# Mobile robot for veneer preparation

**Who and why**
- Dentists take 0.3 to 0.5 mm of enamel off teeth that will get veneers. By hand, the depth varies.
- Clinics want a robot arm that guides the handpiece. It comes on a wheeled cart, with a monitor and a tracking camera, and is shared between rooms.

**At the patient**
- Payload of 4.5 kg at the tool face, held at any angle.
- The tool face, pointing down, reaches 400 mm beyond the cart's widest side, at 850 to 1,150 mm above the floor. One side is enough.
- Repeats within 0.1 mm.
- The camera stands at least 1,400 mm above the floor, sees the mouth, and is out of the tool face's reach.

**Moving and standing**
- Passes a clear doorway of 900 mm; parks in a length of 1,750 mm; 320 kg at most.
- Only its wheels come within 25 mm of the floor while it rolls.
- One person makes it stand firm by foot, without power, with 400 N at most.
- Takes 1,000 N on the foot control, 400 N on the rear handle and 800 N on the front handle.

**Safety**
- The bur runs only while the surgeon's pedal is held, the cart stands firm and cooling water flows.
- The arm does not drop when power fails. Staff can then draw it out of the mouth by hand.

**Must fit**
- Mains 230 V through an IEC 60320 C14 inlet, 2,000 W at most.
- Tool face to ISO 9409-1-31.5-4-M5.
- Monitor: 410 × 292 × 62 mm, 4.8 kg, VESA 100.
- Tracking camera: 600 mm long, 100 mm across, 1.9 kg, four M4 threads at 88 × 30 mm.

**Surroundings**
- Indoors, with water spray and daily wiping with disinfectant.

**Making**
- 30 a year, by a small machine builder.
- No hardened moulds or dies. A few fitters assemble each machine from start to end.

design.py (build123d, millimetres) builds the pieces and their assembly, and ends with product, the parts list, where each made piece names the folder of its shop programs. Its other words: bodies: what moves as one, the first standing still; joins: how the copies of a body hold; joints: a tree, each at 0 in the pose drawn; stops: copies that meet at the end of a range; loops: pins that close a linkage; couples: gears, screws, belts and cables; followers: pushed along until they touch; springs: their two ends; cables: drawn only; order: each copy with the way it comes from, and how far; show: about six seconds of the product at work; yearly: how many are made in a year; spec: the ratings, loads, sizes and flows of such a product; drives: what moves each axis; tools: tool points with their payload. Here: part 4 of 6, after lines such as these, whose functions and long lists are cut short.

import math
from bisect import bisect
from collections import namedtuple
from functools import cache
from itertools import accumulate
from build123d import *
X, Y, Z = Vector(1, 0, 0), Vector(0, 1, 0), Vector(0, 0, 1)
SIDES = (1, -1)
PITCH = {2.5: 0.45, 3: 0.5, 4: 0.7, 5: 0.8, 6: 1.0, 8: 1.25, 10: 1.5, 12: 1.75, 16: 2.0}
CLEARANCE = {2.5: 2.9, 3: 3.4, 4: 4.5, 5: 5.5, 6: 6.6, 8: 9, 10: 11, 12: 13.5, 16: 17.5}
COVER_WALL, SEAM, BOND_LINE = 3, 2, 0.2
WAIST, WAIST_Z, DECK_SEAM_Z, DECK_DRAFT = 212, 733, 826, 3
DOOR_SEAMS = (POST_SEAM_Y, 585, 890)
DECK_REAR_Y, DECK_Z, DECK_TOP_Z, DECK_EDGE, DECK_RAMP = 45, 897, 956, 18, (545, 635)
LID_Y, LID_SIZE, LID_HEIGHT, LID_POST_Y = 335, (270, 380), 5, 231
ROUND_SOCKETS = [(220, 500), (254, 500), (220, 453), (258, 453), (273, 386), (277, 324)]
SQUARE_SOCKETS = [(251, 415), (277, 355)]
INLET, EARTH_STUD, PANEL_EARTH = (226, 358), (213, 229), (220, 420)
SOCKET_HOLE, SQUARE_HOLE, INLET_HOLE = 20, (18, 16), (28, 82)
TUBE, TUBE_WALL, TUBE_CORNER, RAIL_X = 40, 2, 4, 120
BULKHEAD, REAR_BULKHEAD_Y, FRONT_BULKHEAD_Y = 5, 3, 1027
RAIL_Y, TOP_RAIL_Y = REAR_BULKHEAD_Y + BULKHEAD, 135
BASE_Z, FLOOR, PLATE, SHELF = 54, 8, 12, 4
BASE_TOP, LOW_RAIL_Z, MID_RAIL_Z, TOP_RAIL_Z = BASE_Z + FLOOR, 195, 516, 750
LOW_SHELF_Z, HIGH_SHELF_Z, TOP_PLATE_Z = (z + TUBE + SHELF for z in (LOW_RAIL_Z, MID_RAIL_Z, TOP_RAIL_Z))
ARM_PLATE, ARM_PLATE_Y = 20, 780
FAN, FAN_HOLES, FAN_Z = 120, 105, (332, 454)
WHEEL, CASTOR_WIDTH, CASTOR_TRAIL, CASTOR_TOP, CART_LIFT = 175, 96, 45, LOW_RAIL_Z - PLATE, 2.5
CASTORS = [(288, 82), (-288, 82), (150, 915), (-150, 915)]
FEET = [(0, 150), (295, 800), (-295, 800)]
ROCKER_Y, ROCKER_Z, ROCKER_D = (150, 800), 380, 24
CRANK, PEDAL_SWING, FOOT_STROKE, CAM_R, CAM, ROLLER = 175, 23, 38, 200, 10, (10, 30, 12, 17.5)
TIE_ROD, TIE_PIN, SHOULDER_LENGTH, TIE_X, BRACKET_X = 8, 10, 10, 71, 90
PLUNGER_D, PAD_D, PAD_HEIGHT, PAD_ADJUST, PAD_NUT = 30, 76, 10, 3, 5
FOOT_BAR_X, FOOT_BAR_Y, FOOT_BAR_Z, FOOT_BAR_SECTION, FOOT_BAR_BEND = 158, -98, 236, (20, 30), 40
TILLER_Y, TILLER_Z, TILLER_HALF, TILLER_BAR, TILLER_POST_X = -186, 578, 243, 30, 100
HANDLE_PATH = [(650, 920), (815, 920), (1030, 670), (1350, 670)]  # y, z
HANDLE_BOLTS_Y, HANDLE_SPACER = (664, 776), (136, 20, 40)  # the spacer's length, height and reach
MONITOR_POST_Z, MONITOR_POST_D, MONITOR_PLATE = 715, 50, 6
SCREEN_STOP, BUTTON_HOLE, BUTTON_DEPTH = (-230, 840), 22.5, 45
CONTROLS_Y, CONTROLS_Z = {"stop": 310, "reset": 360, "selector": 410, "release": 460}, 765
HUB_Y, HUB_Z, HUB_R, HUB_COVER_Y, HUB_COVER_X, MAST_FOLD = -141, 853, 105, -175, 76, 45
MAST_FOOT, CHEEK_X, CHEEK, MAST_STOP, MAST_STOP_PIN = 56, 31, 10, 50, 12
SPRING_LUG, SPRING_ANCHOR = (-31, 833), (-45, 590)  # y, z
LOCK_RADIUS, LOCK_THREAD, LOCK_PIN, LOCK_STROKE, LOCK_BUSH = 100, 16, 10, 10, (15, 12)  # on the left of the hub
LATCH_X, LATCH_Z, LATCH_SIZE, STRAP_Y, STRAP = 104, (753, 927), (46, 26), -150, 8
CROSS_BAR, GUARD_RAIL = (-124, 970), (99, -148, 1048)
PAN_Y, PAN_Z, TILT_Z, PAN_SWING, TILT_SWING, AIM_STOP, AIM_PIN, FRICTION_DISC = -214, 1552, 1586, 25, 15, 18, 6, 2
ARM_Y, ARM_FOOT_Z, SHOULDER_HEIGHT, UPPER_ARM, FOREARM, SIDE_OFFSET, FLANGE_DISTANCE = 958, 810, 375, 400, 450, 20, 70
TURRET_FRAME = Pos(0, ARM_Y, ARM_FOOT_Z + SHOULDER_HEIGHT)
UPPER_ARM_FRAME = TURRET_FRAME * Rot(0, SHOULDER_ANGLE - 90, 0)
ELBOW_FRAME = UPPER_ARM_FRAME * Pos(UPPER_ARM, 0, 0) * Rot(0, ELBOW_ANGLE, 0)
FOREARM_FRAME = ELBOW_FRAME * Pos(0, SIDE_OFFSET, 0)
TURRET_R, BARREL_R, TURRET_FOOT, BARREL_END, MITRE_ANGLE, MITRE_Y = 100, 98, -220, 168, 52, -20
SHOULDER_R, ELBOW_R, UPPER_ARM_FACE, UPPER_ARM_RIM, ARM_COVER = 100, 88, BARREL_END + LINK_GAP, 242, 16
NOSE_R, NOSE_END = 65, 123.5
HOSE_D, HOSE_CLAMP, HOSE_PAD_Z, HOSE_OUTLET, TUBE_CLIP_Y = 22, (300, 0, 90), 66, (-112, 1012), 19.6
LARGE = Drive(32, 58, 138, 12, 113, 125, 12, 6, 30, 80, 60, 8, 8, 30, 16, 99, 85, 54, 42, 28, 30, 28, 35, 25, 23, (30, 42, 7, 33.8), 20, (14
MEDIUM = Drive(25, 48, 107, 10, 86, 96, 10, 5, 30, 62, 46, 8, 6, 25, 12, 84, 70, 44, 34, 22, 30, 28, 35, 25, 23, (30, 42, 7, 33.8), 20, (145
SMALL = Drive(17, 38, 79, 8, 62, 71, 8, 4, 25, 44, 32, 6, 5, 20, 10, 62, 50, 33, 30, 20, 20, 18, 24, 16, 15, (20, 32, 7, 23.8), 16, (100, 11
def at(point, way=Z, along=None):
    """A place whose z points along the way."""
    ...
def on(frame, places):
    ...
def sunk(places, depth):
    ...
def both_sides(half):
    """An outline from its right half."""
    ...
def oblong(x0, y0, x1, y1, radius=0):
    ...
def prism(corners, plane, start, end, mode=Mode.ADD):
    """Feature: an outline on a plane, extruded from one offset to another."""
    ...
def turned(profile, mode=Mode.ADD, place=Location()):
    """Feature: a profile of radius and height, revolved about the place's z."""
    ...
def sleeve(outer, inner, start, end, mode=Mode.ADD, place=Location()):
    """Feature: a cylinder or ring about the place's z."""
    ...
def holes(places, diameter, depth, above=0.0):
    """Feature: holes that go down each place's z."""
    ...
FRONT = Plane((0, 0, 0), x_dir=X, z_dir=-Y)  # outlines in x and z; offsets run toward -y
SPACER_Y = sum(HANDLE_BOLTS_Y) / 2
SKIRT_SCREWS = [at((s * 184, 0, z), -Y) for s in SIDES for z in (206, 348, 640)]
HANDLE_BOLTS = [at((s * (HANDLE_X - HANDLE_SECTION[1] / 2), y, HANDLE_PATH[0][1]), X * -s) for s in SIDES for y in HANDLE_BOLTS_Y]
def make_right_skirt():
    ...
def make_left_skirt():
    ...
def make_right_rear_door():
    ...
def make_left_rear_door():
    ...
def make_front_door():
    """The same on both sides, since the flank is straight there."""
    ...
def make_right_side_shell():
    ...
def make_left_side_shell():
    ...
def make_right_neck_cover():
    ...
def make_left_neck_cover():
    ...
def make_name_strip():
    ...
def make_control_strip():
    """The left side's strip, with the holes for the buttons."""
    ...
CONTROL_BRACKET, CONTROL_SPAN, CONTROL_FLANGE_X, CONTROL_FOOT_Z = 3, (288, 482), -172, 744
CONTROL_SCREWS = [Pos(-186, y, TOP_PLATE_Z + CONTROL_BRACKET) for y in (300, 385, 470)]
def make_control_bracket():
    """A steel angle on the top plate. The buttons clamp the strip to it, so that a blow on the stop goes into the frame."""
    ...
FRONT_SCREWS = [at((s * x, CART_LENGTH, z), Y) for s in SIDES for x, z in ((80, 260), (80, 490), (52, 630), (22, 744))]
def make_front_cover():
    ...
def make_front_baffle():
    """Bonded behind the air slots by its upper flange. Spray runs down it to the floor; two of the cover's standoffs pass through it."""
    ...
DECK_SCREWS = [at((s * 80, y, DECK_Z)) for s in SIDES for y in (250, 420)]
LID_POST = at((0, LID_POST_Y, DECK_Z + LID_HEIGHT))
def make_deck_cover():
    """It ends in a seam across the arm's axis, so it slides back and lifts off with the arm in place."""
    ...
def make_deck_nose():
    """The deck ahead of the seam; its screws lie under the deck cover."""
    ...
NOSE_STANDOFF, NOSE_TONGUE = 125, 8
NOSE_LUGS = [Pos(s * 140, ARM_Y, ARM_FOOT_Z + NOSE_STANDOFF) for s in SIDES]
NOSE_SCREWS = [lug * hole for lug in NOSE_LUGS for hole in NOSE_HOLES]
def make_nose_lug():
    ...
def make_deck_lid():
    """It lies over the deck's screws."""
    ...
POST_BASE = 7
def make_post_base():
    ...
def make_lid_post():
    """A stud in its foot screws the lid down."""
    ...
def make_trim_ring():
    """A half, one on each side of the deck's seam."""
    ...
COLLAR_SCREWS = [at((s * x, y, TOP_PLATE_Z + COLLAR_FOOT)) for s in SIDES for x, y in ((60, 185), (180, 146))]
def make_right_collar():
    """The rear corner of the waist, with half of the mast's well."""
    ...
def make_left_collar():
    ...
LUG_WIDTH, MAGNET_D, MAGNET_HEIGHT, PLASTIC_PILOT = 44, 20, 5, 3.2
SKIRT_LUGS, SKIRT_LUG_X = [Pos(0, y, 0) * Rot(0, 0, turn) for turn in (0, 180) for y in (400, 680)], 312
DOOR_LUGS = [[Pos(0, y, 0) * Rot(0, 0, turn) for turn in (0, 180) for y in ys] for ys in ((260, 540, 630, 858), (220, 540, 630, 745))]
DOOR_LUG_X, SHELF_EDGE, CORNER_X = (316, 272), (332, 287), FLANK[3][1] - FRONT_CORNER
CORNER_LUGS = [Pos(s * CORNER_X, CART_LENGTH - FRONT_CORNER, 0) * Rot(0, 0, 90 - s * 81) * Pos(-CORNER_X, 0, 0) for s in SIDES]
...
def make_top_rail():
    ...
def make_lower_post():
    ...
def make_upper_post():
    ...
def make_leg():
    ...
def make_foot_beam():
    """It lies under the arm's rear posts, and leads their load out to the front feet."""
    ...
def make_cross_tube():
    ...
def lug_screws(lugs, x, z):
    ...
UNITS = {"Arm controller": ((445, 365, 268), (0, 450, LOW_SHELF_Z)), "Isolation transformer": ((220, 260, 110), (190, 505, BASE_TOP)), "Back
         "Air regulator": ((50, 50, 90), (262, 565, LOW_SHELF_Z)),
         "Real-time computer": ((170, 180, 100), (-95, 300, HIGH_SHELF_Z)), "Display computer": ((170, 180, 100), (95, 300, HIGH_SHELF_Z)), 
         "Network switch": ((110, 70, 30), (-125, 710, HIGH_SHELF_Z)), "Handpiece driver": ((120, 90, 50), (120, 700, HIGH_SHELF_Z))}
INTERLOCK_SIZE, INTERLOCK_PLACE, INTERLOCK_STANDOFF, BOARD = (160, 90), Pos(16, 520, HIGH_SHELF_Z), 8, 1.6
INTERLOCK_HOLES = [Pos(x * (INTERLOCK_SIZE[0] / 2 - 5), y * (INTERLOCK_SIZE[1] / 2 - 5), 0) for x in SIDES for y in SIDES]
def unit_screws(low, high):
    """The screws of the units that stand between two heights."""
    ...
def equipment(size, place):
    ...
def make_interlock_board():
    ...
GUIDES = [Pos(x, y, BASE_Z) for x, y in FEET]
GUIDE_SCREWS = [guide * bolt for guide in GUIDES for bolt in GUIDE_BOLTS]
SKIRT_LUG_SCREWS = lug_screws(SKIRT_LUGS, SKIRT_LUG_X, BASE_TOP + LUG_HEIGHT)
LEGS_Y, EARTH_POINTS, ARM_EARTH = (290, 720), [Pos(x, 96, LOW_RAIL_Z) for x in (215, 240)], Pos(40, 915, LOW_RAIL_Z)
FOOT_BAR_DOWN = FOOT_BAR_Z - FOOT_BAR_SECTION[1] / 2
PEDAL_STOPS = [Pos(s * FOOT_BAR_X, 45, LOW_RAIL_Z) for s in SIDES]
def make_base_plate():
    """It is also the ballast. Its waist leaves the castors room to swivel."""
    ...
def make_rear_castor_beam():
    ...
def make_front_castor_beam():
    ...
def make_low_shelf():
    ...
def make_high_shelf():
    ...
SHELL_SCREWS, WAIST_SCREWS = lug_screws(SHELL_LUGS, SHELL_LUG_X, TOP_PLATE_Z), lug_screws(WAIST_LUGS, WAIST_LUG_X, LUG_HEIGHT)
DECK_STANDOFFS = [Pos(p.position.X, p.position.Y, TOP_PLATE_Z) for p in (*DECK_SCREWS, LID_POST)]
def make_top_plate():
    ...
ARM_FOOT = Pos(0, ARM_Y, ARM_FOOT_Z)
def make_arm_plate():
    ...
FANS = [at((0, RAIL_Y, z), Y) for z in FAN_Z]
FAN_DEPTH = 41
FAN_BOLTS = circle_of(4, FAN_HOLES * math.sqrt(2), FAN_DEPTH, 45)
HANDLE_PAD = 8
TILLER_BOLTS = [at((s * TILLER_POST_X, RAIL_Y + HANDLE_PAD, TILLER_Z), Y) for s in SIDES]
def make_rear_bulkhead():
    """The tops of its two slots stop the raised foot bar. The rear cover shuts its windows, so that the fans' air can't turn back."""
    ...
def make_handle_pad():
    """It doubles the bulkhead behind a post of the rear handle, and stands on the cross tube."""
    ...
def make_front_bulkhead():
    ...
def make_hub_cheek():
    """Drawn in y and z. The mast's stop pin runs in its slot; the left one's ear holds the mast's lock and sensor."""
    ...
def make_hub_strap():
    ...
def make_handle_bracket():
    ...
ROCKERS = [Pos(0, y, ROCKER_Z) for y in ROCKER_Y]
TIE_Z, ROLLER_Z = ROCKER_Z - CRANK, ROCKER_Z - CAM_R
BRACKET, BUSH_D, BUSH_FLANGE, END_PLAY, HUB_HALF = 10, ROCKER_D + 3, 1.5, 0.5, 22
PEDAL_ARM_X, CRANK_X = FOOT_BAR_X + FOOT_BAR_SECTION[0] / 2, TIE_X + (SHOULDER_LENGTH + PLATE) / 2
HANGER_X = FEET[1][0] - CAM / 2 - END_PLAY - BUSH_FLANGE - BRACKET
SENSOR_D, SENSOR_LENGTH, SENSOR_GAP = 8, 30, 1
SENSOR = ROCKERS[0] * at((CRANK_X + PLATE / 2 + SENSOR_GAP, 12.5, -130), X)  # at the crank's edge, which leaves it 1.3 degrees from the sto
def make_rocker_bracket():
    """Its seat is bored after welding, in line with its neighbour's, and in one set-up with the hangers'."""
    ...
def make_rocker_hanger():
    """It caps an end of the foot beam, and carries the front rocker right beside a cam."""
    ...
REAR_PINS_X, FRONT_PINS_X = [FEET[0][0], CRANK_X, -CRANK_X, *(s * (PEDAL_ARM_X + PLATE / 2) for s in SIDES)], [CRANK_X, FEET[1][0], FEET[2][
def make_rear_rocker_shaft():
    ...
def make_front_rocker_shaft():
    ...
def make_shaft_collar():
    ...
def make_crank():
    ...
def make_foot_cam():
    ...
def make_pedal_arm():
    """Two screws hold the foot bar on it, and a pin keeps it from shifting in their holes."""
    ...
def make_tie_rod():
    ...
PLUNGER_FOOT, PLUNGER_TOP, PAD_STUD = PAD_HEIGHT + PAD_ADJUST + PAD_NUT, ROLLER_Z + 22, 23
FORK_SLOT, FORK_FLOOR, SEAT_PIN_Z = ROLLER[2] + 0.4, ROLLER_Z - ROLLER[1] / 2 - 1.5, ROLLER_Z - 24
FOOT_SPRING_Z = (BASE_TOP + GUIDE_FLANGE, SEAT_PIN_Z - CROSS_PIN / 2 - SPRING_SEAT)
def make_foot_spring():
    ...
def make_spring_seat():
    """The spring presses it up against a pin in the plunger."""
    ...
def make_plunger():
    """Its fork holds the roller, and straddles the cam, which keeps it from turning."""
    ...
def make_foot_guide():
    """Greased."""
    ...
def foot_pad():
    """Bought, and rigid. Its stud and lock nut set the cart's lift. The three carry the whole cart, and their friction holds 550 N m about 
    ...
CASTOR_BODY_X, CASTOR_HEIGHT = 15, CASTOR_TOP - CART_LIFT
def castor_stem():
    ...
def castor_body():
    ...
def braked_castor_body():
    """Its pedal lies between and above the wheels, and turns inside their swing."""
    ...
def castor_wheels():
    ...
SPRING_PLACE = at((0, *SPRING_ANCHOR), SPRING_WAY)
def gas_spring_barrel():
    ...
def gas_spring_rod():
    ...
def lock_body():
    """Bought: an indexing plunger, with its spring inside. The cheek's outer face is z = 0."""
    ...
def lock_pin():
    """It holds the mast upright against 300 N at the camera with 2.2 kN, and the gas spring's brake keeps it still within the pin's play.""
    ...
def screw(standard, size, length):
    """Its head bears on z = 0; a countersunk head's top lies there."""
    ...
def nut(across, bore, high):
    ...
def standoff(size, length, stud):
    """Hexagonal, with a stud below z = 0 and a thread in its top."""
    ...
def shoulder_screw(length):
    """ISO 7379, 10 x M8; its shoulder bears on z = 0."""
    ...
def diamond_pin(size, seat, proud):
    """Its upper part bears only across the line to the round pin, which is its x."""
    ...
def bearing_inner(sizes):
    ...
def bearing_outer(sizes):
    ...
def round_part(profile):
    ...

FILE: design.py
def fan():
    with BuildPart() as part:
        prism(oblong(-FAN / 2, -FAN / 2, FAN / 2, FAN / 2, 5), Plane.XY, 0, FAN_DEPTH)
        holes([Pos(0, 0, FAN_DEPTH)], FAN - 4, FAN_DEPTH)
        sleeve(36, 0, 2, FAN_DEPTH)
        for k in range(7):
            prism([(15, -5), (FAN / 2 - 1, -14), (FAN / 2 - 1, 8), (15, 5)], Plane.XY.rotated((0, 0, 360 * k / 7)), 12, 14)
        holes(FAN_BOLTS, CLEARANCE[4], FAN_DEPTH)
    return part.part


def round_socket():
    """A panel socket with its tethered dust cap; the panel's face is z = 0."""
    # The six have one shell, and each has its own keyed insert
    with BuildPart() as socket:
        turned([(0, -26), (SOCKET_HOLE / 2, -26), (SOCKET_HOLE / 2, 0), (14, 0), (14, 9, 2), (0, 9)])
        prism(oblong(-3.5, -21, 3.5, -10, 2), Plane.XY, 4, 7)
    return socket.part


def button(*head):
    """A panel control of 22 mm, with its enclosed contacts; the panel's face is z = 0."""
    return round_part([(0, -BUTTON_DEPTH), (11, -BUTTON_DEPTH), (11, 0), (15, 0), (15, 6), *head])


def selector():
    with BuildPart() as part:
        add(button((13, 8), (0, 8)))
        prism(oblong(-12, -3, 12, 3, 2.5), Plane.XY, 8, 22)
    return part.part


def snap_in(hole, depth):
    """An oblong panel module, with a barb on each side."""
    wide, high = hole[0] / 2, hole[1] / 2
    with BuildPart() as module:
        prism(oblong(-wide - 2, -high - 2, wide + 2, high + 2, 3), Plane.XY, 0, 5)
        prism(oblong(0.1 - wide, 0.1 - high, wide - 0.1, high - 0.1), Plane.XY, -depth, 0)
        prism(both_sides([(wide - 0.2, -COVER_WALL - 6), (wide + 0.5, -COVER_WALL - 0.05)]), FRONT, -4, 4)
        prism(oblong(3 - wide, 3 - high, wide - 3, min(high - 3, 26 - high), 2), Plane.XY, -8, 5, Mode.SUBTRACT)
    return module.part


# ---------------------------------------------------------------- the pieces, with their places and bodies

WHITE, GREY, DARK, BLACK, SATIN = "#f3f3f1 paint", "#b9babb paint", "#38393b paint", "#1b1b1c paint", "#b3ad9e paint"
ALUMINIUM, CASTING, EXTRUSION, STEEL, SHAFT_STEEL, STAINLESS = "aluminium 6061-T6", "aluminium A356", "aluminium 6063-T6", "mild steel S235", "steel C45", "stainless steel 304"
WEAR_PLATE = "wear steel 450 HB"
FOAM, SPRING_PIN, GROOVED_PIN = "foam", "spring pin ISO 8752", "half-length grooved pin ISO 8745"  # the foam is closed-cell EPDM
HOME = [Location()]
Piece = namedtuple("Piece", "shape places bodies words")
PIECES = {}


def listed(name, shape, places, body, words):
    places = [places] if isinstance(places, Location) else places
    bodies = [body] if isinstance(body, str) else body
    PIECES[name] = Piece(shape, places, [bodies[k * len(bodies) // len(places)] for k in range(len(places))], words)


def made(name, shape, material, finish, places=HOME, body="frame", **more):
    listed(name, shape, places, body, {"folder": name.lower().replace(" ", "_"), "material": material, "finish": finish, **more})


def bought(name, what, shape, places, body="frame", finish="steel", **more):
    listed(name, shape, places, body, {"bought": what, "finish": finish, **more})

def screws(name, standard, size, length, places, body="frame"):
    bought(name, f"{standard} {'M' * (standard != 'TAPPING')}{size}x{length}", lambda: screw(standard, size, length), places, body, "stainless steel" if standard == "ISO7380" else "blackened steel")


def dowels(name, size, length, places, body="frame"):
    bought(name, f"ISO2338 {size}x{length}", lambda: plain_ring(size, 0, 0, length), places, body)


def pins(name, kind, size, length, places, body="frame"):
    """They are a little larger than their holes, and grip."""
    bought(name, f"{kind} {size} x {length}", lambda: plain_ring(size + 0.04, 0.55 * size * (kind == SPRING_PIN), 0, length), places, body, material="steel C45")


def bearings(name, what, sizes, places, inner_body, outer_body, **more):
    bought(f"{name} inner ring", what, lambda: bearing_inner(sizes), places, inner_body, **more)
    bought(f"{name} outer ring", what, lambda: bearing_outer(sizes), places, outer_body, **more)


def threads(places, size, depth, male=False, pitch=None):
    return [{"male": male, "d": size, "pitch": pitch or PITCH[size], "from": tuple(p.position), "to": tuple((p * Pos(0, 0, -depth)).position)} for p in places]


def standoffs(name, size, length, stud, places, body="frame"):
    bought(name, f"hexagon standoff M{size} x {length}, male and female", lambda: standoff(size, length, stud), places, body, "zinc steel", material="steel",
           threads=threads(HOME, size, stud, True) + threads([Pos(0, 0, length)], size, min(length - 1.5, 12)))


def upright(y):
    """A flat piece drawn in x and z, whose front face lies at y."""
    return at((0, y, 0), -Y)


def sideways(x, y=0.0, z=0.0):
    """A flat piece drawn in y and z, whose left face lies at x."""
    return at((x, y, z), X)


# Screws that go into metal in the arm, the mast, the castors and the foot linkage get thread lock, which also seals the case screws' threads against the oil, and those under the arm's covers.

# Frame
RAILS_X = [s * RAIL_X for s in SIDES]
END_POST_Y = FRONT_BULKHEAD_Y - TUBE / 2
UPPER_POSTS_Y = (TOP_RAIL_Y + TUBE / 2, ARM_PLATE_Y + TUBE / 2, END_POST_Y)
made("Base plate", make_base_plate, STEEL, BLACK, Pos(0, 0, BASE_Z))
made("Leg", make_leg, STEEL, BLACK, [Pos(x, y, BASE_TOP) for x in RAILS_X for y in LEGS_Y])
made("Long rail", make_long_rail, STEEL, BLACK, [at((x, RAIL_Y, z + TUBE / 2), Y) for z in (LOW_RAIL_Z, MID_RAIL_Z) for x in RAILS_X])
made("Top rail", make_top_rail, STEEL, BLACK, [at((x, TOP_RAIL_Y, TOP_RAIL_Z + TUBE / 2), Y) for x in RAILS_X])
made("Lower post", make_lower_post, STEEL, BLACK, [Pos(x, y, LOW_RAIL_Z + TUBE) for x in RAILS_X for y in (RAIL_Y + TUBE / 2, END_POST_Y)])
made("Upper post", make_upper_post, STEEL, BLACK, [Pos(x, y, MID_RAIL_Z + TUBE) for x in RAILS_X for y in UPPER_POSTS_Y])
made("Cross tube", make_cross_tube, STEEL, BLACK, [sideways(TUBE / 2 - RAIL_X, y, z + TUBE / 2) for y, z in ((RAIL_Y + TUBE / 2, MID_RAIL_Z), *((y, TOP_RAIL_Z) for y in UPPER_POSTS_Y))])
made("Rear castor beam", make_rear_castor_beam, STEEL, BLACK, Pos(0, 0, CASTOR_TOP))
made("Front castor beam", make_front_castor_beam, STEEL, BLACK, Pos(0, 0, CASTOR_TOP))
made("Low shelf", make_low_shelf, STEEL, BLACK, Pos(0, 0, LOW_SHELF_Z - SHELF))
made("High shelf", make_high_shelf, STEEL, BLACK, Pos(0, 0, HIGH_SHELF_Z - SHELF))
made("Top plate", make_top_plate, STEEL, BLACK, Pos(0, 0, TOP_PLATE_Z - SHELF))
made("Arm plate", make_arm_plate, STEEL, BLACK, Pos(0, 0, ARM_FOOT_Z - ARM_PLATE))
made("Rear bulkhead", make_rear_bulkhead, STEEL, BLACK, upright(RAIL_Y))
made("Handle pad", make_handle_pad, STEEL, BLACK, sunk(TILLER_BOLTS, HANDLE_PAD))
made("Front bulkhead", make_front_bulkhead, STEEL, BLACK, upright(FRONT_BULKHEAD_Y + BULKHEAD))
made("Hub cheek", make_hub_cheek, STEEL, BLACK, [sideways(CHEEK_X), sideways(-CHEEK_X - CHEEK)])
made("Hub strap", make_hub_strap, STEEL, BLACK, [Pos(0, 0, z) * upright(STRAP_Y + STRAP) for z in LATCH_Z])
made("Handle bracket", make_handle_bracket, STEEL, BLACK, [sideways(HANDLE_BRACKET_X - HANDLE_BRACKET), sideways(-HANDLE_BRACKET_X)])
made("Rocker bracket", make_rocker_bracket, STEEL, BLACK, [sideways(x, ROCKER_Y[0], ROCKER_Z) for x in (BRACKET_X, -BRACKET_X - BRACKET)])
made("Foot beam", make_foot_beam, STEEL, BLACK, sideways(-HANGER_X, ROCKER_Y[1], MID_RAIL_Z - TUBE / 2))
made("Rocker hanger", make_rocker_hanger, STEEL, BLACK, [sideways(x, ROCKER_Y[1], ROCKER_Z) for x in (HANGER_X, -HANGER_X - BRACKET)])

# Castors and feet
CASTOR = "twin-wheel swivel castor 175, M12 stem, 150 kg"
CASTOR_PLACES, CASTOR_NAMES = [Pos(x, y, CART_LIFT) for x, y in CASTORS], ["rear right", "rear left", "front right", "front left"]
FOOT_NAMES = ["rear", "right", "left"]
FOOT_BODIES, ROCKER_BODIES = [f"{n} foot" for n in FOOT_NAMES], ["pedal", "front rocker"]
ROLLERS, SENSOR_NAME = [sideways(x - ROLLER[2] / 2, y, ROLLER_Z) for x, y in FEET], "inductive sensor M8 x 1, 24 V, two wires, range 2 on any metal"
SENSOR_THREAD = threads([Pos(0, 0, SENSOR_LENGTH)], SENSOR_D, SENSOR_LENGTH, True, 1)
for kind, what, shape, pair in (("Braked castor", f"{CASTOR}, with a foot brake", braked_castor_body, slice(0, 2)), ("Castor", CASTOR, castor_body, slice(2, 4))):
    bought(f"{kind} stem", what, castor_stem, CASTOR_PLACES[pair], grams=200, threads=threads([Pos(0, 0, CASTOR_HEIGHT + PLATE)], 12, PLATE, True))
    bought(f"{kind} body", what, shape, CASTOR_PLACES[pair], [f"{n} castor" for n in CASTOR_NAMES[pair]], "#e4e4e2 plastic", grams=700)
    bought(f"{kind} wheels", what, castor_wheels, CASTOR_PLACES[pair], [f"{n} wheels" for n in CASTOR_NAMES[pair]], "#ececea plastic", grams=1300)
made("Foot guide", make_foot_guide, "cast iron", "blackened steel", GUIDES)
screws("Guide screw", "ISO4762", 5, 16, GUIDE_SCREWS)
made("Plunger", make_plunger, STEEL, "blackened steel", [Pos(x, y, 0) for x, y in FEET], FOOT_BODIES)
bought("Foot pad", "rigid steel levelling foot 76 with M10 stud and a non-slip facing of 0.5", foot_pad, [Pos(x, y, 0) for x, y in FEET], FOOT_BODIES, BLACK, grams=270,
       threads=threads([Pos(0, 0, PAD_HEIGHT + PAD_STUD)], 10, PAD_STUD, True))
bought("Pad nut", "ISO4035 M10", lambda: nut(16, 10, PAD_NUT), [Pos(x, y, PLUNGER_FOOT - PAD_NUT) for x, y in FEET], FOOT_BODIES)
pins("Plunger pin", GROOVED_PIN, ROLLER[0], 28, [sideways(x - 14, y, ROLLER_Z) for x, y in FEET], FOOT_BODIES)
bearings("Foot roller", "yoke track roller STO10, 10 x 30 x 12", ROLLER, ROLLERS, FOOT_BODIES, [f"{n} roller" for n in FOOT_NAMES], material="bearing steel 100Cr6")
pins("Seat pin", SPRING_PIN, CROSS_PIN, 45, [sideways(x - 22.5, y, SEAT_PIN_Z) for x, y in FEET], FOOT_BODIES)
made("Foot spring", make_foot_spring, "spring steel", "steel", [Pos(x, y, FOOT_SPRING_Z[0]) for x, y in FEET])
made("Spring seat", make_spring_seat, STAINLESS, "stainless steel", [Pos(x, y, FOOT_SPRING_Z[1]) for x, y in FEET], FOOT_BODIES)
made("Foot cam", make_foot_cam, WEAR_PLATE, "blackened steel", [sideways(x - CAM / 2, y, ROCKER_Z) for x, y in FEET], ["pedal", "front rocker", "front rocker"])
made("Tie rod", make_tie_rod, STEEL, "zinc steel", sideways(TIE_X - TIE_ROD / 2, ROCKER_Y[0], TIE_Z), "tie rod")
made("Crank", make_crank, STEEL, "zinc steel", [rocker * sideways(CRANK_X - PLATE / 2) for rocker in ROCKERS], ROCKER_BODIES)
bought("Tie screw", "shoulder screw ISO 7379 10 x 10, M8, thread lock", lambda: shoulder_screw(SHOULDER_LENGTH), [rocker * at((CRANK_X - PLATE / 2, 0, -CRANK), -X) for rocker in ROCKERS], ROCKER_BODIES, material="steel",
       threads=threads(HOME, 8, 11, True))
made("Rear rocker shaft", make_rear_rocker_shaft, SHAFT_STEEL, "blackened steel", ROCKERS[0] * sideways(0), "pedal")
made("Front rocker shaft", make_front_rocker_shaft, SHAFT_STEEL, "blackened steel", ROCKERS[1] * sideways(0), "front rocker")
bought("Rocker bush", f"flanged plain bearing {ROCKER_D} x {BUSH_D} x {BRACKET + BUSH_FLANGE}",
       lambda: round_part([(ROCKER_D / 2 + 0.05, -BRACKET), (BUSH_D / 2 + 0.02, -BRACKET), (BUSH_D / 2 + 0.02, 0), (16, 0), (16, BUSH_FLANGE), (ROCKER_D / 2 + 0.05, BUSH_FLANGE)]),
       [at((s * x, y, ROCKER_Z), X * s * way) for y, x, way in zip(ROCKER_Y, (BRACKET_X, HANGER_X + BRACKET), (-1, 1)) for s in SIDES], finish="bronze", material="bronze")
made("Shaft collar", make_shaft_collar, STEEL, "zinc steel", ROCKERS[0] * sideways(-CRANK_X - PLATE / 2), "pedal")
pins("Cross pin", SPRING_PIN, CROSS_PIN, 40, [ROCKERS[k] * at((x, -20, 0), Y) for k, xs in enumerate((REAR_PINS_X, FRONT_PINS_X)) for x in xs], ["pedal"] * 5 + ["front rocker"] * 3)
bought("Foot sensor", SENSOR_NAME, lambda: plain_ring(SENSOR_D, 0, 0, SENSOR_LENGTH), SENSOR, grams=12, threads=SENSOR_THREAD)
bought("Sensor nut", "ISO4035 M8x1", lambda: nut(13, SENSOR_D, 4), [SENSOR * Pos(0, 0, BRACKET_X + BRACKET - SENSOR.position.X), MAST_SENSOR * Pos(0, 0, CHEEK_X + CHEEK + MAST_SENSOR.position.X)])
made("Pedal arm", make_pedal_arm, STEEL, "zinc steel", [ROCKERS[0] * sideways(x - PLATE / 2) for x in REAR_PINS_X[3:]], "pedal")
made("Foot bar", make_foot_bar, EXTRUSION, "#9a958a paint", Pos(0, 0, FOOT_BAR_Z), "pedal")
screws("Foot bar screw", "ISO4762", 8, 30, on(Pos(0, 0, FOOT_BAR_Z), sunk(FOOT_BAR_BOLTS, -PLATE)), "pedal")
pins("Foot bar pin", SPRING_PIN, CROSS_PIN, 30, on(Pos(0, 0, FOOT_BAR_Z), sunk(FOOT_BAR_PINS, 30 - PLATE)), "pedal")
screws("Pedal stop screw", "ISO4762", 8, 30, sunk(PEDAL_STOPS, LOW_RAIL_Z + 8 - FOOT_BAR_DOWN))  # they take a person's weight off the linkage
bought("Pedal stop nut", "ISO4035 M8", lambda: nut(13, 8, 4), PEDAL_STOPS)

# Equipment
for unit, what, grams in (("Arm controller", "six-axis robot controller with two-channel safety board and brake release terminals, 230 V 1.5 kVA", 38000), ("Isolation transformer", "medical isolation transformer 230 V 2 kVA with breaker", 18000),
                          ("Backup battery", "uninterruptible supply 230 V 2 kVA with a LiFePO4 battery of 288 Wh, its fuse, protection board and thermistor, remote on/off input and signal port", 13000),
                          ("Air regulator", "air regulator with solenoid valve 24 V 2 W", 400), ("Real-time computer", "fanless industrial computer 24 V 60 W", 2800),
                          ("Display computer", "fanless industrial computer 24 V 90 W", 2800), ("Power supply", "medical power supply 230 V to 24 V 400 W with fused outputs", 1300),
                          ("Network switch", "network switch with PoE 24 V 40 W", 350), ("Handpiece driver", "dental micromotor driver 24 V 100 W, whose logic runs apart on power over Ethernet", 450)):
    bought(unit, what, lambda unit=unit: equipment(*UNITS[unit]), Pos(UNITS[unit][1]), finish=BLACK if UNITS[unit][1][2] == BASE_TOP else "#8d9196 paint", grams=grams)
screws("Base unit screw", "ISO4762", 5, 12, unit_screws(BASE_TOP, BASE_TOP))
screws("Shelf unit screw", "ISO4762", 4, 8, unit_screws(LOW_SHELF_Z, HIGH_SHELF_Z))
screws("Earth screw", "ISO4762", 5, 12, [*EARTH_POINTS, ARM_EARTH])
bought("Fan", "fan 120 x 38 with guard, 24 V 7 W", fan, FANS, finish="black plastic", grams=290)
screws("Fan screw", "ISO4762", 4, 45, [place * bolt for place in FANS for bolt in FAN_BOLTS])
standoffs("Interlock standoff", 3, INTERLOCK_STANDOFF, SHELF, on(INTERLOCK_PLACE, INTERLOCK_HOLES))
made("Interlock board", make_interlock_board, "FR4", "green", INTERLOCK_PLACE * Pos(0, 0, INTERLOCK_STANDOFF))
screws("Interlock screw", "ISO4762", 3, 6, on(INTERLOCK_PLACE * Pos(0, 0, INTERLOCK_STANDOFF + BOARD), INTERLOCK_HOLES))

# Covers
DOOR_MIDDLE = (DOOR_SEAMS[1] + DOOR_SEAMS[2]) / 2
for cover, shape in (("Right skirt", make_right_skirt), ("Left skirt", make_left_skirt), ("Right rear door", make_right_rear_door), ("Left rear door", make_left_rear_door),
                     ("Right side shell", make_right_side_shell), ("Left side shell", make_left_side_shell), ("Right neck cover", make_right_neck_cover), ("Left neck cover", make_left_neck_cover),
                     ("Front cover", make_front_cover), ("Deck cover", make_deck_cover), ("Deck nose", make_deck_nose)):
    made(cover, shape, "ABS V0", WHITE)
made("Front door", make_front_door, "ABS V0", WHITE, [Location(), Pos(0, 2 * DOOR_MIDDLE, 0) * Rot(0, 0, 180)])
made("Name strip", make_name_strip, "ABS V0", "#303032 plastic", sideways(WAIST - COVER_WALL))
made("Control strip", make_control_strip, "ABS V0", "#303032 plastic", sideways(-WAIST))
made("Control bracket", make_control_bracket, STEEL, "zinc steel")
screws("Control screw", "ISO4762", 4, 8, CONTROL_SCREWS)
for cover, shape in (("Right collar", make_right_collar), ("Left collar", make_left_collar), ("Rear cover", make_rear_cover), ("Hub shroud", make_hub_shroud),
                     ("Right tower", make_right_tower), ("Left tower", make_left_tower), ("Hub cover", make_hub_cover)):
    made(cover, shape, "PA12", WHITE)
made("Skirt lug", make_skirt_lug, "PA12", "white plastic", SKIRT_LUGS)
made("Lower door lug", make_lower_door_lug, "PA12", "white plastic", DOOR_LUGS[0])
made("Upper door lug", make_upper_door_lug, "PA12", "white plastic", DOOR_LUGS[1])
made("Corner lug", make_corner_lug, "PA12", "white plastic", CORNER_LUGS)
made("Shell lug", make_shell_lug, "PA12", "white plastic", SHELL_LUGS)
made("Waist lug", make_waist_lug, "PA12", "white plastic", WAIST_LUGS)
made("Nose lug", make_nose_lug, "PA12", "white plastic", NOSE_LUGS)
made("Front baffle", make_front_baffle, "PA12", "white plastic")
bought("Door magnet", f"MAGNET {MAGNET_D}x{MAGNET_HEIGHT}", lambda: plain_ring(MAGNET_D, 0, 0, MAGNET_HEIGHT), [*lug_screws(DOOR_LUGS[0], DOOR_LUG_X[0], LOW_SHELF_Z), *lug_screws(DOOR_LUGS[1], DOOR_LUG_X[1], HIGH_SHELF_Z),
       *lug_screws(CORNER_LUGS, DOOR_LUG_X[0], LOW_SHELF_Z)])
screws("Skirt screw", "ISO7380", 5, 10, SKIRT_SCREWS)
screws("Skirt lug screw", "ISO4762", 5, 20, SKIRT_LUG_SCREWS)
screws("Shell screw", "TAPPING", 4.2, 16, SHELL_SCREWS)
screws("Waist screw", "ISO4762", 4, 20, WAIST_SCREWS)
screws("Collar screw", "ISO4762", 4, 10, COLLAR_SCREWS)
screws("Rear cover screw", "ISO7380", 5, 16, REAR_COVER_SCREWS)
bought("Cover insert", "INSERT M4x6", lambda: plain_ring(5, 4, -6, 0), sunk(INNER_SCREWS[:2], BULKHEAD), finish="brass")
screws("Insert screw", "ISO4762", 4, 10, INNER_SCREWS[:2])
screws("Inner screw", "TAPPING", 4.2, 16, INNER_SCREWS[2:])
screws("Hub cover screw", "TAPPING", 4.2, 19, HUB_COVER_SCREWS)
made("Low plate", make_low_plate, STEEL, WHITE, upright(REAR_BULKHEAD_Y))
screws("Low plate screw", "ISO7380", 5, 10, LOW_PLATE_SCREWS)
made("Latch", make_latch, "PA12", DARK, LATCHES)
screws("Latch screw", "ISO4762", 5, 16, sunk(LATCHES, -6))
made("Cross bar", make_cross_bar, ALUMINIUM, "#dededc paint", sideways(0, *CROSS_BAR))
made("Guard rail", make_guard_rail, STAINLESS, "#66676a paint")
screws("Rail screw", "ISO4762", 4, 16, RAIL_SCREWS)
standoffs("Front standoff", 5, 40, 8, sunk(FRONT_SCREWS, COVER_WALL + 40))
screws("Front screw", "ISO7380", 5, 10, FRONT_SCREWS)
standoffs("Deck standoff", 4, 100, 6, DECK_STANDOFFS)
screws("Deck screw", "ISO7380", 4, 12, DECK_SCREWS)
standoffs("Nose standoff", 5, NOSE_STANDOFF, 8, sunk(NOSE_SCREWS, NOSE_TONGUE + NOSE_STANDOFF))
screws("Nose screw", "ISO4762", 5, 16, NOSE_SCREWS)
made("Deck lid", make_deck_lid, ALUMINIUM, GREY, Pos(0, LID_Y, DECK_Z))
made("Post base", make_post_base, "acetal (POM)", "black plastic", LID_POST)
made("Lid post", make_lid_post, "stainless steel 303", "stainless steel", LID_POST * Pos(0, 0, POST_BASE), threads=threads([at((0, 0, 0), -Z)], 4, 10))
bought("Lid stud", "ROD M4x30", lambda: plain_ring(4, 0, -30, 0), LID_POST * Pos(0, 0, POST_BASE + 8))
made("Trim ring", make_trim_ring, "PA12", WHITE, [Pos(0, ARM_Y, DECK_TOP_Z) * Rot(0, 0, turn) for turn in (0, 180)])

# Panel and fittings
SOCKETS = [at((x, COVER_WALL, z), -Y) for x, z in ROUND_SOCKETS]
EARTH_PLACE, HOSE_GLAND = at((EARTH_STUD[0], 0, EARTH_STUD[1]), -Y), Pos(*HOSE_OUTLET, DECK_TOP_Z)
made("Connector panel", make_connector_panel, "aluminium 5052-H32", "#d6d7d8 paint", upright(2 * COVER_WALL))
PANEL_EARTH_PLACE = at((PANEL_EARTH[0], COVER_WALL, PANEL_EARTH[1]), Y)
bought("Panel earth stud", "STUD M4x10", lambda: plain_ring(4, 0, 0, 10), PANEL_EARTH_PLACE)
bought("Panel earth nut", "ISO4032 M4", lambda: nut(7, 4, 3.2), PANEL_EARTH_PLACE * Pos(0, 0, COVER_WALL))
bought("Panel socket", "capped panel socket M20 for pedal, network, video, USB, hand-held stop and air", round_socket, SOCKETS, finish="black plastic", grams=35, threads=threads(HOME, SOCKET_HOLE, 14, True, 1.5))
bought("Earth stud", "equipotential stud DIN 42801 in its cup, M20", lambda: round_part([(0, -14), (9.9, -14), (9.9, 0), (14, 0), (14, 2), (9, 2), (8, -8), (3, -8), (3, 3, 1), (0, 3)]), EARTH_PLACE, finish="chrome", grams=30,
       threads=threads(HOME, SOCKET_HOLE, 14, True, 1.5))
bought("Socket nut", "lock nut M20 x 1.5", lambda: nut(24, SOCKET_HOLE, 5), sunk([*SOCKETS, EARTH_PLACE], COVER_WALL + 5), finish="brass", material="brass", threads=threads([Pos(0, 0, 5)], SOCKET_HOLE, 5, pitch=1.5))
bought("On switch", "snap-in on/off switch 24 V 1 A", lambda: snap_in(SQUARE_HOLE, 30), at((SQUARE_SOCKETS[0][0], COVER_WALL, SQUARE_SOCKETS[0][1]), -Y), finish="black plastic", material="PA6", grams=10)
bought("Panel breaker", "snap-in two-pole thermal circuit breaker 230 V 10 A, with terminal boot", lambda: snap_in(SQUARE_HOLE, 30), at((SQUARE_SOCKETS[1][0], COVER_WALL, SQUARE_SOCKETS[1][1]), -Y),
       finish="black plastic", material="PA6", grams=25)
bought("Mains inlet", "snap-in IEC 60320 C14 inlet with switch, fuses, filter and terminal boot, 230 V 10 A", lambda: snap_in(INLET_HOLE, 50), at((INLET[0], COVER_WALL, INLET[1]), -Y), finish="black plastic", material="PA6", grams=120)
SCREEN_BUTTON, CONTROLS = at((SCREEN_STOP[0], MONITOR_BACK, SCREEN_STOP[1]), Y), {name: at((-WAIST, y, CONTROLS_Z), -X) for name, y in CONTROLS_Y.items()}
BUTTON_THREAD = threads(HOME, 22, 14, True, 1)
bought("Emergency stop button", "latching emergency stop button 22 mm, two channels", lambda: button((9, 8), (9, 16), (20, 18), (20, 28, 7), (0, 30)), [SCREEN_BUTTON, CONTROLS["stop"]], finish="#c0281e plastic", grams=70, threads=BUTTON_THREAD)
bought("Push button", "flush push button 22 mm, 24 V 3 A", lambda: button((14, 10), (11, 10), (11, 9), (0, 9)), [CONTROLS["reset"], CONTROLS["release"]], finish="black plastic", grams=40, threads=BUTTON_THREAD)
bought("Brake selector", "rotary switch 22 mm, off and six ways, 24 V 3 A", selector, CONTROLS["selector"], finish="black plastic", grams=50, threads=BUTTON_THREAD)
bought("Button nut", "ring nut M22 x 1", lambda: nut(27, 22, 5), [*sunk([SCREEN_BUTTON], MONITOR_PLATE + 5), *sunk(CONTROLS.values(), COVER_WALL + CONTROL_BRACKET + 5)], finish="black plastic", grams=4, threads=threads([Pos(0, 0, 5)], 22, 5, pitch=1))
bought("Hose socket", "self-sealing breakaway socket M25 for power and air, which lets the hose go at 60 N in any direction, with two contact pairs for a blanking plug", lambda: round_part([(0, -12), (12.5, -12), (12.5, 0), (16, 0), (16, 18, 3), (11.2, 18), (11.2, 2), (0, 2)]), HOSE_GLAND, finish="grey plastic", grams=60, threads=threads(HOME, 25, 12, True, 1.5))
bought("Gland nut", "lock nut M25 x 1.5", lambda: nut(30, 25, 5), sunk([HOSE_GLAND], COVER_WALL + 5), finish="grey plastic", grams=5, threads=threads([Pos(0, 0, 5)], 25, 5, pitch=1.5))

# Handles and monitor
made("Rear handle", make_rear_handle, ALUMINIUM, SATIN, at((0, TILLER_Y, TILLER_Z), -Y))
made("Handle post", make_handle_post, ALUMINIUM, "aluminium", [at((s * TILLER_POST_X, TILLER_Y, TILLER_Z), Y) for s in SIDES])
bought("Handle stud", "ROD M10x30", lambda: plain_ring(10, 0, -30, 0), [at((s * TILLER_POST_X, TILLER_Y + 15, TILLER_Z), Y) for s in SIDES])
screws("Handle post screw", "ISO4762", 10, 30, TILLER_BOLTS)
made("Front handle", make_front_handle, EXTRUSION, "#9a958a paint")
made("Handle spacer", make_handle_spacer, ALUMINIUM, "aluminium", [sideways(x, SPACER_Y, HANDLE_PATH[0][1]) for x in (HANDLE_BRACKET_X, -HANDLE_BRACKET_X - HANDLE_SPACER[2])])
screws("Front handle screw", "ISO4762", 10, 60, sunk(HANDLE_BOLTS, -HANDLE_SPACER[2] - HANDLE_BRACKET))
bought("Cable bush", "ribbed push-in bush 16, nylon", lambda: round_part([(6, 0), (POST_BORE / 2 + 0.02, 0), (POST_BORE / 2 + 0.02, -MONITOR_PLATE), (10, -MONITOR_PLATE), (10, -MONITOR_PLATE - 1.5), (6, -MONITOR_PLATE - 1.5)]),
       [MONITOR_POST * Pos(0, 0, MONITOR_PLATE - BULKHEAD), *(at((x, MONITOR_BACK - MONITOR_PLATE, z), -Y) for x, z in ((0, MONITOR_POST_Z), STOP_LEAD))], finish="black plastic", material="PA6")
made("Monitor post", make_monitor_post, ALUMINIUM, DARK, MONITOR_POST)
made("Monitor plate", make_monitor_plate, ALUMINIUM, WHITE, upright(MONITOR_BACK))
screws("Monitor post screw", "ISO4762", 6, 16, [*on(MONITOR_POST * Pos(0, 0, -BULKHEAD) * Rot(180, 0, 0), POST_BOLTS), *on(MONITOR_POST * Pos(0, 0, MONITOR_POST_LENGTH + MONITOR_PLATE), POST_BOLTS)])

bought("Monitor", "medical touch monitor 17 inch, VESA 100, 24 V 40 W", make_monitor, HOME, finish="#e6e6e6 plastic", grams=4800, threads=threads(sunk(VESA_SCREWS, MONITOR_PLATE), 4, 9))
screws("Monitor screw", "ISO4762", 4, 12, VESA_SCREWS)
bought("Coolant pump", "peristaltic pump 24 V 10 W, IP65, with a flip-top head for a disposable tube set", coolant_pump, PUMP, finish="#e6e6e6 plastic", grams=450)
bought("Flow sensor", "clamp-on ultrasonic flow and bubble sensor for a tube of 4, 24 V 1 W, IP65, whose output opens under 20 ml/min", flow_sensor, FLOW_SENSOR, finish="grey plastic", grams=40)
made("Bottle holder", make_bottle_holder, "PA12", "white plastic", HOLDER)
screws("Wing screw", "ISO4762", 4, 8, WING_SCREWS)
bought("Water bottle", "coolant bottle 750 ml with vented cap and dip tube", water_bottle, HOLDER * BOTTLE, finish="clear", material="PP", grams=80)

# Mast and camera
GAS_SPRING = "self-holding gas spring 8/18, stroke 80, 300 N, with a friction brake of 400 N"  # the brake holds the mast wherever it is let go
INDEX_PLUNGER = "spring-loaded indexing plunger M16 x 1.5 with a hardened pin of 10, stroke 10, with rest position"
HUB = sideways(0, HUB_Y, HUB_Z)
made("Mast foot", make_mast_foot, ALUMINIUM, WHITE, HUB, "mast")
made("Mast", make_mast, EXTRUSION, WHITE, body="mast")
screws("Mast screw", "ISO7380", 6, 16, MAST_SCREWS, "mast")
bearings("Hub bearing", "BEARING 6001", MAST_BEARING, [at((s * (MAST_FOOT / 2 - MAST_BEARING[2]), HUB_Y, HUB_Z), X * s) for s in SIDES], "frame", "mast")
made("Bearing spacer", make_bearing_spacer, STAINLESS, "stainless steel", HUB * Pos(0, 0, MAST_BEARING[2] - MAST_FOOT / 2))
made("Hub washer", make_hub_washer, STAINLESS, "stainless steel", [at((s * MAST_FOOT / 2, HUB_Y, HUB_Z), X * s) for s in SIDES])
screws("Hub bolt", "ISO4762", 12, 100, HUB * Pos(0, 0, CHEEK_X + CHEEK))
bought("Hub nut", "ISO7040 M12", lambda: nut(18, 12, 14.4), at((-CHEEK_X - CHEEK, HUB_Y, HUB_Z), -X))
pins("Mast stop pin", "centre-grooved pin ISO 8742", MAST_STOP_PIN, 80, HUB * Pos(MAST_STOP, 0, -40), "mast")
pins("Spring lug pin", GROOVED_PIN, 8, 50, sideways(-25, *SPRING_LUG), "mast")
pins("Spring anchor pin", GROOVED_PIN, 8, 80, sideways(-40, *SPRING_ANCHOR))
made("Spring spacer", make_spring_spacer, STAINLESS, "stainless steel", [at((s * 5.5, *SPRING_ANCHOR), X * s) for s in SIDES])
bought("Gas spring barrel", GAS_SPRING, gas_spring_barrel, SPRING_PLACE, "spring barrel", BLACK, grams=160)
bought("Gas spring rod", GAS_SPRING, gas_spring_rod, SPRING_PLACE, "spring rod", "chrome", grams=70)
bought("Mast lock body", INDEX_PLUNGER, lock_body, MAST_LOCK, finish="stainless steel", grams=45, threads=threads(HOME, LOCK_THREAD, CHEEK, True, 1.5))
bought("Mast lock pin", INDEX_PLUNGER, lock_pin, MAST_LOCK, "lock pin", "black plastic", grams=45)
bought("Lock bush", "hardened bush DIN 179, 10.1 x 15 x 12", lambda: plain_ring(LOCK_BUSH[0] + 0.03, LOCK_PIN + 0.1, -LOCK_BUSH[1], 0), MAST_LOCK * Pos(0, 0, MAST_FOOT / 2 - CHEEK_X - CHEEK), "mast", material="steel")
bought("Mast sensor", SENSOR_NAME, lambda: plain_ring(SENSOR_D, 0, 0, SENSOR_LENGTH), MAST_SENSOR, grams=12, threads=SENSOR_THREAD)
made("Head block", make_head_block, ALUMINIUM, WHITE, body="mast")
made("Head cap", make_head_cap, "PA12", WHITE, body="mast")
screws("Cap screw", "ISO4762", 5, 16, HEAD_CAP_SCREW * Pos(0, 0, 6), "mast")
made("Loop grip", make_loop_grip, "PA12", WHITE, body="mast")
screws("Upper grip screw", "ISO4762", 5, 20, sunk(GRIP_SCREWS[:1], -GRIP_SEAT), "mast")
bought("Grip insert", "knurled rivet nut M5, countersunk", lambda: plain_ring(INSERT_D + 0.08, 5, -11, 0), GRIP_SCREWS[1:], "mast", "zinc steel", material="steel", threads=threads(HOME, 5, 11))
screws("Lower grip screw", "ISO4762", 5, 16, sunk(GRIP_SCREWS[1:], -GRIP_SEAT), "mast")
made("Friction disc", make_friction_disc, "acetal (POM)", "black plastic", Pos(0, PAN_Y, HEAD_BLOCK_TOP), "mast")
made("Tilt lining", make_tilt_lining, "cork", "cork", TILT_PLACE, "pan block")
made("Pan block", make_pan_block, ALUMINIUM, WHITE, body="pan block")
bought("Pan screw", "shoulder screw ISO 7379 10 x 16, M8, thread lock", lambda: shoulder_screw(16), at((0, PAN_Y, PAN_Z), -Z), "pan block", material="steel", threads=threads(HOME, 8, 11, True))
bought("Pan spring washer", "DIN137 M10", lambda: plain_ring(20, 10.5, 0, 0.5), Pos(0, PAN_Y, PAN_Z - 16), "pan block")  # 2 high when free, and drawn flat
bought("Aim stop pin", "hardened dowel pin ISO 8734 6 m6 x 20", lambda: plain_ring(AIM_PIN + 0.02, 0, 0, 20), [at((0, PAN_Y - AIM_STOP, PAN_Z + 14), -Z), TILT_PLACE * Pos(0, AIM_STOP, -14)], "pan block", material="bearing steel 100Cr6")
made("Camera clamp", make_camera_clamp, ALUMINIUM, WHITE, body="camera")
bought("Tilt knob", "star knob 32 with stud M8 x 30", lambda: round_part([(0, -30), (4, -30), (4, 0), (9, 0), (9, 5), (16, 7), (16, 22, 4), (0, 22)]), TILT_PLACE * Pos(0, 0, FRICTION_DISC + EAR), "pan block", "black plastic",
       grams=30, threads=threads(HOME, 8, 30, True))
bought("Tracking camera", "stereo infrared tracking camera, PoE 25 W", make_camera, HOME, "camera", "#8a8c8e plastic", grams=1900, threads=threads(sunk(CAMERA_SCREWS, 10), 4, 9))
screws("Camera screw", "ISO4762", 4, 16, CAMERA_SCREWS, "camera")

# Arm
made("Arm base", make_arm_base, ALUMINIUM, WHITE, ARM_FOOT)
screws("Arm base screw", "ISO4762", 12, 35, on(ARM_FOOT, BASE_BOLTS))
BASE_PINS = sunk(on(ARM_FOOT, BASE_DOWELS), DOWEL_SEAT)
dowels("Arm base dowel", 8, DOWEL_SEAT + DOWEL_PROUD, BASE_PINS[0])
bought("Diamond pin", "diamond locating pin 8 x 24, with an r6 shank", lambda: diamond_pin(8, DOWEL_SEAT, DOWEL_PROUD), BASE_PINS[1], material="steel")
made("Turret", make_turret, CASTING, WHITE, TURRET_FRAME, "turret")
SQUEEZED, ON_GASKET = Pos(0, 0, (GASKET_GAP - GASKET) / 2), Pos(0, 0, GASKET_GAP)
made("Turret gasket", make_turret_gasket, FOAM, "grey rubber", TURRET_FRAME * Location(MITRE) * SQUEEZED, "turret")
made("Turret cover", make_turret_cover, "PA12", WHITE, TURRET_FRAME * Location(MITRE) * ON_GASKET, "turret")
screws("Turret cover screw", "ISO4762", 5, 16, on(TURRET_FRAME, sunk(TURRET_COVER_SCREWS, -COVER_SEAT - GASKET_GAP)), "turret")
made("Upper arm", make_upper_arm, CASTING, WHITE, UPPER_ARM_FRAME, "upper arm")
made("Upper arm gasket", make_upper_arm_gasket, FOAM, "grey rubber", UPPER_ARM_FRAME * at((0, UPPER_ARM_RIM, 0), Y) * SQUEEZED, "upper arm")
made("Upper arm cover", make_upper_arm_cover, ALUMINIUM, WHITE, UPPER_ARM_FRAME * at((0, UPPER_ARM_RIM, 0), Y) * ON_GASKET, "upper arm")
screws("Arm cover screw", "ISO4762", 5, 16, on(UPPER_ARM_FRAME, sunk(ARM_COVER_SCREWS, -8 - GASKET_GAP)), "upper arm")
made("Elbow housing", make_elbow_housing, CASTING, WHITE, ELBOW_FRAME, "elbow housing")
made("Elbow gasket", make_elbow_gasket, FOAM, "grey rubber", ELBOW_FRAME * ELBOW_COVER_PLACE * SQUEEZED, "elbow housing")
made("Elbow cover", make_elbow_cover, "PA12", WHITE, ELBOW_FRAME * ELBOW_COVER_PLACE * ON_GASKET, "elbow housing")
screws("Elbow cover screw", "ISO4762", 5, 16, on(ELBOW_FRAME, sunk(ELBOW_COVER_SCREWS, -COVER_SEAT - GASKET_GAP)), "elbow housing")
bought("Gasket washer", "ISO7089 M5", lambda: plain_ring(GASKET_WASHER, 5.3, 0, GASKET_GAP), [*on(TURRET_FRAME, TURRET_COVER_SCREWS), *on(UPPER_ARM_FRAME, ARM_COVER_SCREWS), *on(ELBOW_FRAME, ELBOW_COVER_SCREWS)],
       ["turret"] * 3 + ["upper arm"] * 10 + ["elbow housing"] * 3)
made("Forearm", make_forearm, CASTING, WHITE, FOREARM_FRAME, "forearm")
made("Hose bracket", make_hose_bracket, "PA12", "#c9cbcc paint", FOREARM_FRAME, "forearm")
screws("Hose bracket screw", "ISO4762", 4, 10, on(FOREARM_FRAME, sunk(HOSE_SCREWS, -5)), "forearm")
bought("Hose coupling", "self-sealing breakaway coupling for a handpiece hose, 60 N, with power and air", lambda: round_part([(0, -12), (12, -12), (12, 9), (14, 9), (14, 12), (8, 14), (8, 44), (10, 44), (10, 60, 2), (0, 60)]),
       FOREARM_FRAME * at(HOSE_CLAMP, X), "forearm", "stainless steel", grams=90)

# The four main axes: the drive and its ratio, its place in the link that carries it, and in the link that it turns
Axis4 = namedtuple("Axis4", "name drive ratio case_body case_place output_body output_place mouth")
MAIN_AXES = [Axis4("turret", LARGE, 80, "frame", TURRET_FRAME * TURRET_DRIVE, "turret", TURRET_FRAME * TURRET_DRIVE, 6),
             Axis4("shoulder", LARGE, 100, "turret", TURRET_FRAME * SHOULDER_DRIVE, "upper arm", UPPER_ARM_FRAME * SHOULDER_DRIVE, BARREL_END - SHOULDER_DRIVE.position.Y),
             Axis4("elbow", MEDIUM, 80, "elbow housing", ELBOW_FRAME * ELBOW_DRIVE, "upper arm", UPPER_ARM_FRAME * Pos(UPPER_ARM, 0, 0) * ELBOW_DRIVE, BARREL_END - ELBOW_DRIVE.position.Y),
             Axis4("forearm roll", SMALL, 50, "elbow housing", FOREARM_FRAME * ROLL_DRIVE, "forearm", FOREARM_FRAME * ROLL_DRIVE, NOSE_END - ROLL_DRIVE.position.X)]
# made pieces; grams of the reducer's case, output and generator, of stator, rotor and brake; watts; N m of the brake; bearing
CATALOGUE = {LARGE: (make_motor_housing_32, make_end_shield_32, make_rotor_shaft_32, make_cable_tube_32, (2000, 900, 300, 650, 220, 600), 750, 5, 6806),
             MEDIUM: (make_motor_housing_25, make_end_shield_25, make_rotor_shaft_25, make_cable_tube_25, (950, 420, 130, 360, 110, 420), 400, 2.5, 6806),
             SMALL: (make_motor_housing_17, make_end_shield_17, make_rotor_shaft_17, make_cable_tube_17, (440, 180, 60, 170, 50, 200), 200, 0.6, 6804)}
